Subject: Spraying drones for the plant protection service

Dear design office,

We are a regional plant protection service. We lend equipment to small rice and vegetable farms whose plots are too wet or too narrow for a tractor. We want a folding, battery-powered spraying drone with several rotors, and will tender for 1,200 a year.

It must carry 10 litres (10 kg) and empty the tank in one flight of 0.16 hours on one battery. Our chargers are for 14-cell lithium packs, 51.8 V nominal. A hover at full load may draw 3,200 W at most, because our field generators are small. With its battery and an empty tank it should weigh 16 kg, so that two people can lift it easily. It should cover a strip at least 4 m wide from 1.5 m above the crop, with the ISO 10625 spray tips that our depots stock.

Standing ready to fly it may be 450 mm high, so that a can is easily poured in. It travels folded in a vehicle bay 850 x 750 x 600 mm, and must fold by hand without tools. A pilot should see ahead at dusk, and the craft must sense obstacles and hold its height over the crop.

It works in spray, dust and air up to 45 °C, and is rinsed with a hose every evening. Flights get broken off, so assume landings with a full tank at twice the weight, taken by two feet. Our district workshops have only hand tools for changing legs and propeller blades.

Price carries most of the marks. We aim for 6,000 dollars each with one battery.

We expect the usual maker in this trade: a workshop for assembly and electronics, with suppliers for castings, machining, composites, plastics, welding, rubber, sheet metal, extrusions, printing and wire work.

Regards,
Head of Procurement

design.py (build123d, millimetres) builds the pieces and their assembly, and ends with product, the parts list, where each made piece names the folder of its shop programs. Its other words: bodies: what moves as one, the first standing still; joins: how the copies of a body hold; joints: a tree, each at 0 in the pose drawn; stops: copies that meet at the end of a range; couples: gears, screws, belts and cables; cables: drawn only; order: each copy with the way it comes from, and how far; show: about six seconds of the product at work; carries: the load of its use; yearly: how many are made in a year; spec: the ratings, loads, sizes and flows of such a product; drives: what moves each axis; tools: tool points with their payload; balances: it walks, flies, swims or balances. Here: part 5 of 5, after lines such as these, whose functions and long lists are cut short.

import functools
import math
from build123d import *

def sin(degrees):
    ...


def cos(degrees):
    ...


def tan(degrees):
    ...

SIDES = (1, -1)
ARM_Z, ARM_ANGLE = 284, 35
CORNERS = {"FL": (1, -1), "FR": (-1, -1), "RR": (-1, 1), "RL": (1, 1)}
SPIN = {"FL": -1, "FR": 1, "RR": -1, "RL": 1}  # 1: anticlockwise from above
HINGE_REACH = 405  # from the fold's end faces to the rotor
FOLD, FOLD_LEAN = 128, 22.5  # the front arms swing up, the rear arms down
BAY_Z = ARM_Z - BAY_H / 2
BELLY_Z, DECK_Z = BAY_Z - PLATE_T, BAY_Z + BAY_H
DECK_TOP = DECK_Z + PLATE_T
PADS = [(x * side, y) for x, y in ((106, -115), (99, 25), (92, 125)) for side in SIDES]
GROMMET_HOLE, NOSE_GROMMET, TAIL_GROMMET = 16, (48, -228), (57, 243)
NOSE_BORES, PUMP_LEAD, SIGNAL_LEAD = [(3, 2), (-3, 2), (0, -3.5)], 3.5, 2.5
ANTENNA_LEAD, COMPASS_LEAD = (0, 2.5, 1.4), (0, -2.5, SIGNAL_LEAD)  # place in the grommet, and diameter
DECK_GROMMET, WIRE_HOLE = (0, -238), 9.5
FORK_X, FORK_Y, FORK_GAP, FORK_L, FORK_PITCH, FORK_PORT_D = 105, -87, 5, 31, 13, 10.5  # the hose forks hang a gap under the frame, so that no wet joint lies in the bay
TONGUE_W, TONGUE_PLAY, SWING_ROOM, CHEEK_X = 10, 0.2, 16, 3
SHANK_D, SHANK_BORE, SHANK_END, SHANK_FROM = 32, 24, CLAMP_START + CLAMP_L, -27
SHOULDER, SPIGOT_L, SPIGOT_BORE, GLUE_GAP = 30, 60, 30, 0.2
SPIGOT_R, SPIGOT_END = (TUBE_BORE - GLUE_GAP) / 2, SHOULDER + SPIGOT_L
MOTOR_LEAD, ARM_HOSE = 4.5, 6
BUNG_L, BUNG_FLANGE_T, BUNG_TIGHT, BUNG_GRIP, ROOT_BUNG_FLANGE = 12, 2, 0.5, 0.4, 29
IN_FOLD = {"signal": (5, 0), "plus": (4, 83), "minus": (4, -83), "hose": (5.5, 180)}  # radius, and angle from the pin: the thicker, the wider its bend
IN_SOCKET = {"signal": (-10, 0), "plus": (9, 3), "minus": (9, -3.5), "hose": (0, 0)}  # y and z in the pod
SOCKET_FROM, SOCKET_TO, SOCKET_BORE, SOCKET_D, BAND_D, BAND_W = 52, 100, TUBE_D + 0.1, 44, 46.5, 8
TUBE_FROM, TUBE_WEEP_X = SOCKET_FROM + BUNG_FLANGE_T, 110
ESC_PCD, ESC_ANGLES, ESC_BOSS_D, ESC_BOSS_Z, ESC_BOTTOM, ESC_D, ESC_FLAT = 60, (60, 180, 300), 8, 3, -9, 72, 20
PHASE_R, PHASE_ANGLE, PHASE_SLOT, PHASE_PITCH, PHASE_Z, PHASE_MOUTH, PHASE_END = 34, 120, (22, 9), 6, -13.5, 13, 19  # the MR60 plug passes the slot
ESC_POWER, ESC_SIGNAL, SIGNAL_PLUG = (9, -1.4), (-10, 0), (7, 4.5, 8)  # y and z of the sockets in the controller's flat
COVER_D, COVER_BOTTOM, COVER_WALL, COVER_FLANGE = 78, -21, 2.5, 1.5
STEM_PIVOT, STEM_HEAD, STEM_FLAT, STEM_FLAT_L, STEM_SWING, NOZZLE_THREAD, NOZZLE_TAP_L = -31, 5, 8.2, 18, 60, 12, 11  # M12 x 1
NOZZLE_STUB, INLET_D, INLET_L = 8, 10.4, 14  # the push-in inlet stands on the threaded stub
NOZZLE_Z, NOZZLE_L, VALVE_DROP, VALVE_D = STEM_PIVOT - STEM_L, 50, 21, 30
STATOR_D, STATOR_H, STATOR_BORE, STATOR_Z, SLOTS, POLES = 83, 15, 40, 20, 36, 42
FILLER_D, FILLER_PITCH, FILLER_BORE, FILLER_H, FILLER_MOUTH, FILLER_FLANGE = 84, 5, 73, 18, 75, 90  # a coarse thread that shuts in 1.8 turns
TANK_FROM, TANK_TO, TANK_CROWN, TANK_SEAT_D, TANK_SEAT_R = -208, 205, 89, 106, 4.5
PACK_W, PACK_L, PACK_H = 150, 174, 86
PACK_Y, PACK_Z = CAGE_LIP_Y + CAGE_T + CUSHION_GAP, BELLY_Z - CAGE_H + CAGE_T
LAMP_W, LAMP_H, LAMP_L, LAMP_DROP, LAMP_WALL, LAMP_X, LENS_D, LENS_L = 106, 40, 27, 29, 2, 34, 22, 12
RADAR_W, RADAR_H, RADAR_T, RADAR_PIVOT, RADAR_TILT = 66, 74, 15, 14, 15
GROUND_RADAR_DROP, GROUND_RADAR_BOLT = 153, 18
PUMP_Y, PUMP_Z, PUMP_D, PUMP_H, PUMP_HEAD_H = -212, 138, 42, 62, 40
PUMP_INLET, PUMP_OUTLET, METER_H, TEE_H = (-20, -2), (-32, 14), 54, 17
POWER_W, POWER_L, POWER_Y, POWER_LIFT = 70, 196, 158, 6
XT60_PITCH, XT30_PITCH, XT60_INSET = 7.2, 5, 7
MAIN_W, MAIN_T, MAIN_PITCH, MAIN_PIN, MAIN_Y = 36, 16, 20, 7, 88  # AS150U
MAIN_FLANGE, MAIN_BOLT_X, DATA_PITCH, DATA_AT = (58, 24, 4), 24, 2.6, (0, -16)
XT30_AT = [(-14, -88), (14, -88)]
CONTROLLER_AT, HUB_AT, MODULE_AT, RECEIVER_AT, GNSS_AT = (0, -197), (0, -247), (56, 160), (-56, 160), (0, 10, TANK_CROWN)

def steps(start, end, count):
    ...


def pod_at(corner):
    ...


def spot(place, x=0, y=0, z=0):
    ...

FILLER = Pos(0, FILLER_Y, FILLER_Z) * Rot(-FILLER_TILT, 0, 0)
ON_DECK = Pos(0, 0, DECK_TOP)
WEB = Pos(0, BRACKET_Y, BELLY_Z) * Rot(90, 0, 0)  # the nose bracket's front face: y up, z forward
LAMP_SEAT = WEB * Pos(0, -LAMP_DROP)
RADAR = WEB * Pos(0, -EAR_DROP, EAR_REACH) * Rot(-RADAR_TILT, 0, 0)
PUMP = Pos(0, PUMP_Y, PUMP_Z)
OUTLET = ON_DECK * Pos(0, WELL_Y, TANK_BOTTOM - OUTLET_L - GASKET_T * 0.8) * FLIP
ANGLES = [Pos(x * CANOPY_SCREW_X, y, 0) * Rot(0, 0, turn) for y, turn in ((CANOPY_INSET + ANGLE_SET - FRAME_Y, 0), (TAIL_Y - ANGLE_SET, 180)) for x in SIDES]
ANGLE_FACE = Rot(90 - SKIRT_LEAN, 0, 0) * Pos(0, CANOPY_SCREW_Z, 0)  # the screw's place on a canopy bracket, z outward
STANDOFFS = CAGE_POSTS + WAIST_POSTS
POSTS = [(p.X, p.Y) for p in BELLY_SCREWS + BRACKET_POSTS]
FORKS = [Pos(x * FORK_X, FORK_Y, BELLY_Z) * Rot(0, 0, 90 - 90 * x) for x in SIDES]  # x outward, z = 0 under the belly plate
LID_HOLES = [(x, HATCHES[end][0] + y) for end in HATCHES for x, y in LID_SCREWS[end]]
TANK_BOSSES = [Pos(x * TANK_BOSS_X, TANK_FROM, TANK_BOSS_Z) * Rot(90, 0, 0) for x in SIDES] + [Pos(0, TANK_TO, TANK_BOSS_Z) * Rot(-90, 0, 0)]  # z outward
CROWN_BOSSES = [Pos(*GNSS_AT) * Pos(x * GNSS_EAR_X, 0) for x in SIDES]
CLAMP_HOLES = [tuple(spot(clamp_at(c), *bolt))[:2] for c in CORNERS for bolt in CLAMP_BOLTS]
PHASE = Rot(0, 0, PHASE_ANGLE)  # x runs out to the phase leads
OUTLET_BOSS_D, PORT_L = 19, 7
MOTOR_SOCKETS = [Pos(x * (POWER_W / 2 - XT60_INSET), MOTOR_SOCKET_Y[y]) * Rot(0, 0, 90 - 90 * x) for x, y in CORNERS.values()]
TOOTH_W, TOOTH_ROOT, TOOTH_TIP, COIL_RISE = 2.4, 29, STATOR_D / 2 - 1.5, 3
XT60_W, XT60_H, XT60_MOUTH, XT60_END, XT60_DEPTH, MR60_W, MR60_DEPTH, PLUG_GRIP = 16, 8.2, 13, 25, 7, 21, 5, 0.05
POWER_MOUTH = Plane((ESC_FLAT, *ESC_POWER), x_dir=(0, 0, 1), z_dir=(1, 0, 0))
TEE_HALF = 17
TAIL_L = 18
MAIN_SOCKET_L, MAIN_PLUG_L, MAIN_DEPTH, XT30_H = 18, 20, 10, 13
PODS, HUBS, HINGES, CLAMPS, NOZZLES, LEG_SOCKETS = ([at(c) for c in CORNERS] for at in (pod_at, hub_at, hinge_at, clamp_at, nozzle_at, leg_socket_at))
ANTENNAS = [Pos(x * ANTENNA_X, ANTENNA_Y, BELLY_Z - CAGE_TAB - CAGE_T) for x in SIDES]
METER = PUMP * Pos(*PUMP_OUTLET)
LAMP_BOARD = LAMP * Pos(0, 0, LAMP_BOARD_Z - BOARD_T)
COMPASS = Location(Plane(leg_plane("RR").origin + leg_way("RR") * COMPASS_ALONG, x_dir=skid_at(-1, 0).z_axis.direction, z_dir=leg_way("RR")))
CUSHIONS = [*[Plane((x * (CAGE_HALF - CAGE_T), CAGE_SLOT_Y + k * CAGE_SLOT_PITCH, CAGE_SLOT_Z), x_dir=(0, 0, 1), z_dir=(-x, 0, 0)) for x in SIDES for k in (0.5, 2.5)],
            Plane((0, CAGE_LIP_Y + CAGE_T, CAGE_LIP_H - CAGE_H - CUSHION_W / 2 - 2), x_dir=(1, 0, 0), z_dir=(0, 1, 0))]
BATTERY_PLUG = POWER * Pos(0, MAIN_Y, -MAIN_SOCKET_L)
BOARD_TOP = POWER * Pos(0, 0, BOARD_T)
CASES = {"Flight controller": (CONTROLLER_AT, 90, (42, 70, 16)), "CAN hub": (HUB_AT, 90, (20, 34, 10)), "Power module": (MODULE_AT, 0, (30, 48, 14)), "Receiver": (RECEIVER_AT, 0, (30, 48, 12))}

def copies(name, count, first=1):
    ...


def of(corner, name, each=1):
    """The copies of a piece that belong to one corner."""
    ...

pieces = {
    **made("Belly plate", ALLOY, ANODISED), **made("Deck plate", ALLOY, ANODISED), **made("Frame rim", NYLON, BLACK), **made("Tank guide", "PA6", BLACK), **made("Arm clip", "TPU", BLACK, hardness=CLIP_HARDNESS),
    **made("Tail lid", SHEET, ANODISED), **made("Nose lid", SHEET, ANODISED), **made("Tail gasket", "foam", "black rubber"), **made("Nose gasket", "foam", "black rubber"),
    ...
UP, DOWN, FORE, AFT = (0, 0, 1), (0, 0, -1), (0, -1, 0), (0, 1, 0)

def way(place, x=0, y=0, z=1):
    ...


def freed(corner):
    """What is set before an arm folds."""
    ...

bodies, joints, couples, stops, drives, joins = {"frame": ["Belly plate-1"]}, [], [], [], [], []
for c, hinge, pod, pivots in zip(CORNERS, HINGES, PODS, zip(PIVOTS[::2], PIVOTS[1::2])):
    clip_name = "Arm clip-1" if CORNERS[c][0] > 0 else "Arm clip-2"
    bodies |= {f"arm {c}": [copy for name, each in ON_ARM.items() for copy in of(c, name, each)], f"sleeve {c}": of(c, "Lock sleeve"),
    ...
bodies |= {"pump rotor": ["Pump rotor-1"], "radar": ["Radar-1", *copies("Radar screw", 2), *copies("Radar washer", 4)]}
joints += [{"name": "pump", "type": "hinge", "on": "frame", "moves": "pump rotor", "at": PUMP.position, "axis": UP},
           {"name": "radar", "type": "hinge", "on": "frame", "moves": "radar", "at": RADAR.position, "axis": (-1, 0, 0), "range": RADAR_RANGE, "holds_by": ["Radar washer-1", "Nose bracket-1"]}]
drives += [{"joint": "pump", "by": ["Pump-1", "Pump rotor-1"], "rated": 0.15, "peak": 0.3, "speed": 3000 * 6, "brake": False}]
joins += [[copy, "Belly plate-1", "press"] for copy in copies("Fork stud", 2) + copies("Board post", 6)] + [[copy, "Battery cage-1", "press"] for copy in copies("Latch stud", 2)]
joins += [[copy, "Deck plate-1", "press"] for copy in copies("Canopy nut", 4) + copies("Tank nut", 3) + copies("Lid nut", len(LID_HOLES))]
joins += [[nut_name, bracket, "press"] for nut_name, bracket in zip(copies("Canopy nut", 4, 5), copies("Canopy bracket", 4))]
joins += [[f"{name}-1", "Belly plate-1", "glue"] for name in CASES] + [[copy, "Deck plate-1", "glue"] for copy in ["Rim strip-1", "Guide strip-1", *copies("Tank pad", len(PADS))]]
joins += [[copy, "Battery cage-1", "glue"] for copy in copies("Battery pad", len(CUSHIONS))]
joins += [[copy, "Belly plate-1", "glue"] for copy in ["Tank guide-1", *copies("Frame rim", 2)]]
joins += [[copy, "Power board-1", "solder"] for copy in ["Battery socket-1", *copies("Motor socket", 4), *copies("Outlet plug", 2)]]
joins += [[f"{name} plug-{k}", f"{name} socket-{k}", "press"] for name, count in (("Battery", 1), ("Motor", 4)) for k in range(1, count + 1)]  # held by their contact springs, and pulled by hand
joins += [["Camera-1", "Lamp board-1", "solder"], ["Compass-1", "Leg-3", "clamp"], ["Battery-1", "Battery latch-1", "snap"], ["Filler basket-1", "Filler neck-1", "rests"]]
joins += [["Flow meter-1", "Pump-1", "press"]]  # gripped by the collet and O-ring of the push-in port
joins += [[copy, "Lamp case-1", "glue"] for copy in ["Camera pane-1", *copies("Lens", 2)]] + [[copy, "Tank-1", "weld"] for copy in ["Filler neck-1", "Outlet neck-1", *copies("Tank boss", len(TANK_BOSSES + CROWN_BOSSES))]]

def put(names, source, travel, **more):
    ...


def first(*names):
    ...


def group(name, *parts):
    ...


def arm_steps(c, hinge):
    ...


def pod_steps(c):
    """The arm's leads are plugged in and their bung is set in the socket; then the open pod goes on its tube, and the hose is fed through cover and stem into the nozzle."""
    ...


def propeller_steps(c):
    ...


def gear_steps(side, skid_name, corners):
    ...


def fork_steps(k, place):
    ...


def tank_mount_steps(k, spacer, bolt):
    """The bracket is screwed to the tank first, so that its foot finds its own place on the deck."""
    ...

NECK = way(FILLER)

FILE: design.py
order = [
    first("Belly plate-1"), put(copies("Fork stud", 2), UP, 12), put(copies("Board post", 6), DOWN, 10),
    put(["Grommet-1", "Pump grommet-1", "Antenna grommet-1", "Compass grommet-1", *copies("Fork grommet", 2)], UP, 8),
    put(copies("Root saddle", 4), UP, 25), put("Tank guide-1", UP, 50),
    group("rim", first("Frame rim-1"), put(copies("Arm clip", 2), FORE, 15), put("Frame rim-2", FORE, 15), put(copies("Clip bolt", 2), FORE, 22), put(copies("Clip bolt", 2, 3), AFT, 22),
          put(copies("Clip nut", 2), AFT, 10), put(copies("Clip nut", 2, 3), FORE, 10)),
    put("@rim", UP, 140),
    *[step for c, hinge in zip(CORNERS, HINGES) for step in arm_steps(c, hinge)],
    *[step for k, place in enumerate(FORKS, 1) for step in fork_steps(k, place)],
    group("power board", first("Power board-1"), put("Battery socket-1", DOWN, 8), put(copies("Motor socket", 4) + copies("Outlet plug", 2), UP, 8)),
    put("@power board", UP, 55), put(copies("Socket screw", 2), DOWN, 8), put(copies("Board screw", 6), UP, 8),
    *[put(of(c, "Motor plug"), (CORNERS[c][0], 0, 0), 10) for c in CORNERS], put([f"{name}-1" for name in CASES], UP, 45),
    put(copies("Standoff", len(STANDOFFS)) + copies("Nose post", 2) + copies("Leg block", 4), UP, 45), put(copies("Belly screw", 2, 17), DOWN, 13),
    *gear_steps(1, "Skid-1", ("FL", "RL")), *gear_steps(-1, "Skid-2", ("FR", "RR")),
    group("cage", first("Battery cage-1"), put(copies("Latch stud", 2), UP, 10), put("Battery latch-1", DOWN, 10), put(copies("Latch nut", 2), DOWN, 8),
          *[put(f"Battery pad-{k}", place.z_dir, 10) for k, place in enumerate(CUSHIONS, 1)]),
    put("@cage", DOWN, 20), put(copies("Belly screw", 4, 13), DOWN, 25), put(copies("Antenna", 2), DOWN, 12), put(copies("Antenna nut", 2), UP, 8),
    group("nose", first("Nose bracket-1"), put("Nose stay-1", AFT, 35), put("Stay screw-1", FORE, 15), put("Stay nut-1", AFT, 10), put("Lamp grommet-1", FORE, 8)),
    put("@nose", DOWN, 20), put(copies("Nose screw", 2), DOWN, 21),
    group("lamp board", first("Lamp board-1"), put("Camera-1", FORE, 10)),
    group("lamp", first("Lamp case-1"), put("Camera pane-1", FORE, 5), put(copies("Lens", 2), AFT, 30), put("@lamp board", AFT, 32), put(copies("Lamp board screw", 2), AFT, 24), put("Lamp gasket-1", AFT, 5)),
    put("@lamp", FORE, 20), put(copies("Lamp screw", 4), AFT, 14), put("Ground radar-1", FORE, 10), put(copies("Ground radar screw", 2), AFT, 11),
    group("meter", first("Flow meter-1"), put("Pump tee-1", UP, 10)), group("pump", first("Pump-1", "Pump rotor-1"), put("@meter", UP, 75)),
    put("@pump", AFT, 10), put(copies("Pump screw", 4), FORE, 15),
    put("Radar-1", FORE, 30), put(["Radar washer-1", "Radar washer-3"], FORE, 20), put("Radar washer-2", (1, 0, 0), 5), put("Radar washer-4", (-1, 0, 0), 5), put("Radar screw-1", (1, 0, 0), 13), put("Radar screw-2", (-1, 0, 0), 13),
    *[step for c in CORNERS for step in pod_steps(c)],
    *[group(f"canopy bracket {k}", first(f"Canopy bracket-{k}"), put(f"Canopy nut-{k + 4}", -way(place * ANGLE_FACE), 5)) for k, place in enumerate(ANGLES, 1)],
    group("deck", first("Deck plate-1"), put(copies("Canopy nut", 4) + copies("Tank nut", 3) + copies("Lid nut", len(LID_HOLES)), DOWN, 5), put("Deck grommet-1", UP, 8), put(["Rim strip-1", "Guide strip-1"], DOWN, 5),
          *[put(f"@canopy bracket {k}", UP, 10) for k in range(1, 5)], put(copies("Canopy screw", 4), UP, 10), put(copies("Tank pad", len(PADS)), UP, 5)),
    put("@deck", UP, 100), put(copies("Deck screw", len(POSTS + CLAMP_HOLES)), UP, 9),
    put(["Tail gasket-1", "Nose gasket-1"], UP, 10), put(["Tail lid-1", "Nose lid-1"], UP, 10), put(copies("Lid screw", len(LID_HOLES)), UP, 8),
    group("tank", first("Tank-1"), put("Filler neck-1", NECK, 10), put("Outlet neck-1", DOWN, 10), *[put(f"Tank boss-{k}", way(place), 10) for k, place in enumerate(TANK_BOSSES + CROWN_BOSSES, 1)],
          put("Outlet gasket-1", DOWN, 10), put("Outlet cap-1", DOWN, 20), put("Hose tail-1", DOWN, 30), put("Neck gasket-1", NECK, 25), put("Satellite antenna-1", UP, 15),
          put(copies("Satellite screw", 2), UP, 9)),
    put("@tank", UP, 300), *tank_mount_steps(1, "Tank spacer-1", "Tank screw-1"), *tank_mount_steps(2, "Tank spacer-2", "Tank screw-2"), *tank_mount_steps(3, "Tail spacer-1", "Tail screw-1"),
    {"put": ["Canopy-1"], "path": [(0, 0, 140)]}, *[put(f"Canopy screw-{k + 4}", way(place * ANGLE_FACE), 9) for k, place in enumerate(ANGLES, 1)],
    put("Filler basket-1", NECK, 65), group("filler cap", first("Filler cap-1"), put("Filler gasket-1", -NECK, 20), put("Vent valve-1", NECK, 10)), put("@filler cap", NECK, 22),
    *[step for c in CORNERS for step in propeller_steps(c)],
    put("Battery-1", AFT, 240), put("Battery plug-1", DOWN, 12),
]


def cable(d, finish, *corners):
    """Straight runs through corners, on the frame unless given as (body, point), with bends of over three diameters."""
    route = [(corner[0], Vector(corner[1])) if isinstance(corner, tuple) and isinstance(corner[0], str) else ("frame", Vector(corner)) for corner in corners]
    ways = [(b - a).normalized() for (_, a), (_, b) in zip(route, route[1:])]
    through = []
    for (body, point), before, after in zip(route, ways[:1] + ways, ways + ways[-1:]):
        reach = 3.3 * d * tan(before.get_angle(after) / 2)
        through += [[body, point - before * reach, before], [body, point + after * reach, after]] if reach > 0.8 else [[body, point, (before + after).normalized()]]
    return {"d": d, "finish": finish, "through": through}


def in_arm(corner, reach, aside=0, up=0):
    """A point inside an arm: from the rotor's axis, toward the tail, and up."""
    return spot(pod_at(corner), reach, -aside * CORNERS[corner][0], up)


LAY_FROM, LAY_PITCH, LAY_R, LAY_CORNERS = 292, 72, 16, 10  # the open coil in which each lead lies between the bungs: it has over 70 mm to give, of which the fold draws out 47, and springs back


def through_fold(corner, lead, lead_in, *in_pod):
    """From a corner in the bay, through the root's bung, the fold, the tube and the pod's bung, to points in the pod. A rear arm's bundle takes half a turn in the shank."""
    (radius, angle), twist = IN_FOLD[lead], 180 * (CORNERS[corner][1] > 0)

    def at(reach, turn, r=radius):
        return in_arm(corner, reach, r * cos(angle + FOLD_LEAN + turn), r * sin(angle + FOLD_LEAN + turn))

    lay = [at(LAY_FROM - k * LAY_PITCH / 4, twist + 90 * k, LAY_R) for k in range(LAY_CORNERS)]
    gripped = [(x, *IN_SOCKET[lead]) for x in (TUBE_FROM + BUNG_L + 12, SOCKET_FROM - 2)]
    moving = [at(HINGE_REACH - SHOULDER, twist), at(HINGE_REACH - SPIGOT_END + 10, twist), *lay, *[spot(pod_at(corner), *point) for point in [*gripped, *in_pod]]]
    shank = [at(HINGE_REACH + reach, twist * k / 3) for k, reach in enumerate(steps(SHANK_END - BUNG_L - 3, SWING_ROOM, 4))]
    return [at(HINGE_REACH + SHANK_END + BUNG_FLANGE_T + lead_in, 0), *shank, *[(f"arm {corner}", point) for point in moving]]


def to_controller(side, x, z, socket):
    """Forward along the channel beside the tank, and round it into one of the flight controller's sockets."""
    y = CONTROLLER_AT[1] + socket
    return [(side * x, -128, z), (side * 78, -166, z), (side * 56, y, BAY_Z + 8), (side * 33.5, y, BAY_Z + 8)]


def under_nose(side, bore, low):
    """Down through a bore of one of the grommets in the nose."""
    dx, dy = NOSE_BORES[bore]
    return [(side * NOSE_GROMMET[0] + dx, NOSE_GROMMET[1] + dy, z) for z in (BAY_Z + 14, low)]


PUMP_GLAND = PUMP * Rot(0, 0, 25) * Pos(PUMP_D / 2)  # where the leads enter the motor, behind the stay
RED, WIRE, HOSE = "#b01818 rubber", "black rubber", "#f4efdc rubber"
# Supply
#   Battery, 51.8 V (58.8 V full), 62 A in hover and 210 A at peak: its two 8 AWG leads and anti-spark AS150U plug, which is the main switch, to the power board
#   Motor rail, 51.8 V, 15 A each in hover and 60 A at peak: XT60 sockets, two 12 AWG leads through each arm to an XT60 plug at its 100 A controller, an MR60 plug on the winding's three 12 AWG leads
#   Everything on the 51.8 V rails bears 100 V; the board's suppressor conducts from 67 V and clamps at 97 V
#   Both fuses are of the NANO2 885 series, which breaks 1,500 A at 350 V DC; a short behind one draws 900 A at most
#   Pump rail, 51.8 V, 1.2 A behind a 5 A fuse: XT30 outlet to the pump's own driver
#   Power module, 51.8 V behind a 3.15 A fuse, gives 5 V 3 A and 12 V 3 A to the flight controller, which passes them on:
#     5 V to the satellite antenna, compass and flow meter; 12 V to the receiver, the lamp board with its camera, and over the CAN hub to both radars
# Signals: one lead from the flight controller to each motor controller and to the pump; two coaxial leads from the receiver to the antennas
#   Battery watch: the pack's gauge sends current, charge, cell voltages and temperature over CAN, through the plug's signal pins; one lead takes that and the board's voltage divider to the flight controller
# There are no brakes, encoders or stop button: the pilot disarms by radio and pulls the battery plug
# A stiff braided sleeve round the leads keeps them off the fold's edges and pushes them back into the tube; it and the small plugs in the frame are left out
# Liquid: 12 mm hose from the tank to the pump, 8 mm from the tee to the forks under the frame, and from there 6 mm, in one length, through bay, arm and pod to each nozzle
#   The flow meter trims the pump: the four tips give 1.05 L/min at 1.4 bar and 1.8 L/min at 4 bar
cables = []
for c, socket in zip(CORNERS, MOTOR_SOCKETS):
    x, y = CORNERS[c]
    for finish, lead, pole in ((RED, "plus", 1), (WIRE, "minus", -1)):
        plug = spot(BOARD_TOP * socket, XT60_END, pole * XT60_PITCH / 2, XT60_H / 2)
        bay = [(x * 115, plug.Y, 274 + 3 * pole), (x * 115, 40, 274 + 3 * pole), (x * 115, -20, ARM_Z + 3.5 * pole)] if y < 0 else []
        end = spot(POWER_MOUTH.location, pole * XT60_PITCH / 2, 0, XT60_END - XT60_MOUTH)
        cables += [cable(MOTOR_LEAD, finish, plug, plug + Vector(x * (20 if y < 0 else 28), 0, 0), *bay, *through_fold(c, lead, 8.5, end))]
    bay = to_controller(x, 100, 293, 4)[::-1] + [(x * 100, 100, 293)] if y > 0 else to_controller(x, 0, 290, -4)[:0:-1]
    cables += [cable(2.5, WIRE, *bay, *through_fold(c, "signal", 12, (ESC_FLAT + SIGNAL_PLUG[2], *ESC_SIGNAL)))]
    port = [(x * FORK_X, FORK_Y + y * FORK_PITCH / 2, z) for z in (BELLY_Z - FORK_GAP, ARM_Z)] + [(x * FORK_X, 85, ARM_Z)] * (y > 0)
    cables += [cable(ARM_HOSE, HOSE, *port, *through_fold(c, "hose", 11, (0,), (0, 0, COVER_BOTTOM - 1)), *[(f"stem {c}", in_arm(c, 0, 0, z)) for z in (STEM_PIVOT - 10, NOZZLE_Z + NOZZLE_STUB)])]
    phase = [(PHASE_R, STATOR_Z - COIL_RISE), (PHASE_R, PHASE_Z), (PHASE_END, PHASE_Z)]
    cables += [cable(MOTOR_LEAD, WIRE, *[(f"arm {c}", spot(pod_at(c) * PHASE, r, k * PHASE_PITCH, z)) for r, z in phase]) for k in (-1, 0, 1)]
for finish, side, drop in ((RED, 1, 40), (WIRE, -1, 30)):
    plug = spot(BATTERY_PLUG, side * MAIN_PITCH / 2, 0, -MAIN_PLUG_L)
    cables += [cable(6.5, finish, (-58, PACK_Y + PACK_L, plug.Z - drop), (-58, plug.Y, plug.Z - drop), plug - Vector(0, 0, drop), plug)]

for side, (x, y) in zip(SIDES[::-1], XT30_AT):
    plug = spot(BOARD_TOP, x, y, XT30_H)
    run = [(56, 100, 297), (56, 122, BAY_Z + 7), (56, MODULE_AT[1] - 22.5, BAY_Z + 7)] if side > 0 else [
        (20, 50, 297), (75, 48, 299), (109, 10, 299), (109, -112, 299), (72, -166, 297), (50, -200, 285), *under_nose(1, 0, PUMP_Z + 44), spot(PUMP_GLAND, z=44)]
    cables += [cable(3.5, WIRE, plug, (plug.X, plug.Y, 297), *run)]
for side in SIDES:
    tip, (x, y) = spot(ANTENNAS[side < 0], z=8), TAIL_GROMMET
    cables += [cable(1.4, WIRE, tip, tip + Vector(0, 0, 6), (side * x, y + ANTENNA_LEAD[1], 254), (side * x, y + ANTENNA_LEAD[1], 282), (RECEIVER_AT[0] + 6 * side, 215, 282), (RECEIVER_AT[0] + 6 * side, 200, BAY_Z + 6),
                     (RECEIVER_AT[0] + 6 * side, RECEIVER_AT[1] + 22.5, BAY_Z + 6))]
    port, inlet = spot(METER, side * TEE_HALF, 0, METER_H + TEE_H), spot(FORKS[side < 0], z=-FORK_GAP - FORK_L)
    cables += [cable(8, HOSE, port, (side * 85, port.Y, port.Z), (inlet.X, -150, inlet.Z - 28), inlet - Vector(0, 0, 28), inlet)]
OUTLET_END, INLET_END = spot(OUTLET, z=PORT_L + TAIL_L), spot(PUMP, *PUMP_INLET, -PUMP_HEAD_H - 20)
cables += [
    cable(12, "#fbfbf6 rubber", OUTLET_END, (OUTLET_END.X, OUTLET_END.Y, INLET_END.Z - 40), INLET_END - Vector(0, 0, 40), INLET_END),
    cable(3, WIRE, (64, MODULE_AT[1] - 22.5, BAY_Z + 7), (64, 124, BAY_Z + 7), (70, 102, 298), (104, 70, 300), *to_controller(1, 104, 300, 12)),
    cable(2.5, WIRE, (RECEIVER_AT[0], RECEIVER_AT[1] - 22.5, BAY_Z + 6), (RECEIVER_AT[0], 124, BAY_Z + 6), (-66, 102, 298), (-104, 70, 300), *to_controller(-1, 104, 300, 12)),
    cable(2.5, WIRE, spot(COMPASS, 14, 0, -16), spot(COMPASS, 14, 0, -28), spot(COMPASS, 13, 13, -40), (-112, 266, 236), (-110, 258, 255), (-80, 250, 255),
          *[(-TAIL_GROMMET[0], TAIL_GROMMET[1] + COMPASS_LEAD[1], z) for z in (251, 296)], (-60, 150, 298), (-109, 75, 296), (-109, 30, 296), (-109, -30, 296), *to_controller(-1, 109, 296, 8)),
    cable(2, WIRE, *[spot(ON_DECK, 0, y, z) for y, z in ((GNSS_AT[1] - 15, TANK_CROWN + 1.3), (-138, TANK_CROWN + 1.3), (TANK_FROM + 2, 65), (DECK_GROMMET[1], 25), (DECK_GROMMET[1], -14), (CONTROLLER_AT[1], -14))],
          (0, CONTROLLER_AT[1], BAY_Z + 16)),
    cable(2.5, WIRE, *[spot(BATTERY_PLUG, 0, y, z - MAIN_PLUG_L) for y, z in ((PACK_Y + PACK_L - POWER_Y - MAIN_Y, -16), (0, -16), (0, 0))]),
    cable(2.5, WIRE, spot(BOARD_TOP, *DATA_AT, 4), spot(BOARD_TOP, *DATA_AT, 18), (60, 62, 290), (99, 25, 289), *to_controller(1, 99, 289, 8)),
    cable(2.5, WIRE, (0, CONTROLLER_AT[1] - 21, BAY_Z + 6), (0, HUB_AT[1] + 10, BAY_Z + 6)),
    cable(2.5, WIRE, (33.5, CONTROLLER_AT[1] - 12, BAY_Z + 8), (43, CONTROLLER_AT[1] - 10, BAY_Z + 14), *under_nose(1, 1, PUMP_Z + 52), spot(PUMP_GLAND, z=52)),
    cable(2.5, WIRE, (15.5, HUB_AT[1], BAY_Z + 5), (30, HUB_AT[1], BAY_Z + 12), *under_nose(1, 2, 168), (46, -262, 168), ("radar", spot(RADAR, RADAR_W / 2, -20))),
    cable(2.5, WIRE, (-15.5, HUB_AT[1], BAY_Z + 5), (-30, HUB_AT[1], BAY_Z + 12), *under_nose(-1, 2, BELLY_Z - GROUND_RADAR_DROP), (-49, -256, BELLY_Z - GROUND_RADAR_DROP), spot(WEB, -39, -GROUND_RADAR_DROP, 12)),
    cable(2.5, WIRE, (-33.5, CONTROLLER_AT[1] - 8, BAY_Z + 8), (-50, CONTROLLER_AT[1] - 8, BAY_Z + 12), *under_nose(-1, 1, PUMP_Z + METER_H / 2), spot(METER, -9.5, -10, METER_H / 2)),
    cable(2.5, WIRE, (-33.5, CONTROLLER_AT[1] - 13, BAY_Z + 8), (-43, CONTROLLER_AT[1] - 10, BAY_Z + 14), *under_nose(-1, 0, BELLY_Z - LAMP_DROP), spot(LAMP_SEAT, -LAMP_X, 0, -9), spot(LAMP_BOARD, -LAMP_X)),
]

SPRAY = {f"rotor {c}": 1440 * SPIN[c] for c in CORNERS}
PARKED = {joint: value + SPRAY.get(joint, 0) for c in CORNERS for joint, value in freed(c).items()}
product = {
    "name": "Crop-spraying quadcopter", "yearly": 1200, "balances": True,
    "pieces": pieces, "bodies": bodies, "joins": joins, "joints": joints, "couples": couples, "stops": stops, "drives": drives, "cables": cables, "order": order,
    "tools": [{"on": "Tank-1", "at": (0, 0, DECK_TOP), "payload_kg": 10}],
    "carries": [{"on": ["Tank-1"], "newtons": 100}],
    "show": [{"light": True, "seconds": 0.3}, {"move": {**SPRAY, "pump": 1440}, "seconds": 2.6, "steady": True}, {"move": {**PARKED, "radar": -12}, "seconds": 1.3},
             {"move": {f"fold {c}": FOLD for c in CORNERS}, "seconds": 1.8}],
    "spec": {"size": [None, None, 450], "grams": 16000, "volts": 51.8, "watts": 3200, "run_hours": 0.16,
             "loads": [{"on": "Rotor cap-1", "newtons": 150, "way": UP}],  # peak thrust
             "flows": [{"of": "water", "bar": 0.03, "in": spot(ON_DECK * FILLER, z=FILLER_H - 8), "out": spot(OUTLET, z=PORT_L + TAIL_L - 2), "bore": 6},
                       {"of": "water", "bar": 4, "in": spot(METER, z=-6), "out": spot(METER, TEE_HALF - 2, 0, METER_H + TEE_H), "bore": 5},
                       {"of": "water", "bar": 4, "in": spot(NOZZLES[0], z=NOZZLE_STUB + INLET_L - 2), "out": spot(NOZZLES[0], z=-NOZZLE_L - 8), "bore": 0.6}]},
}
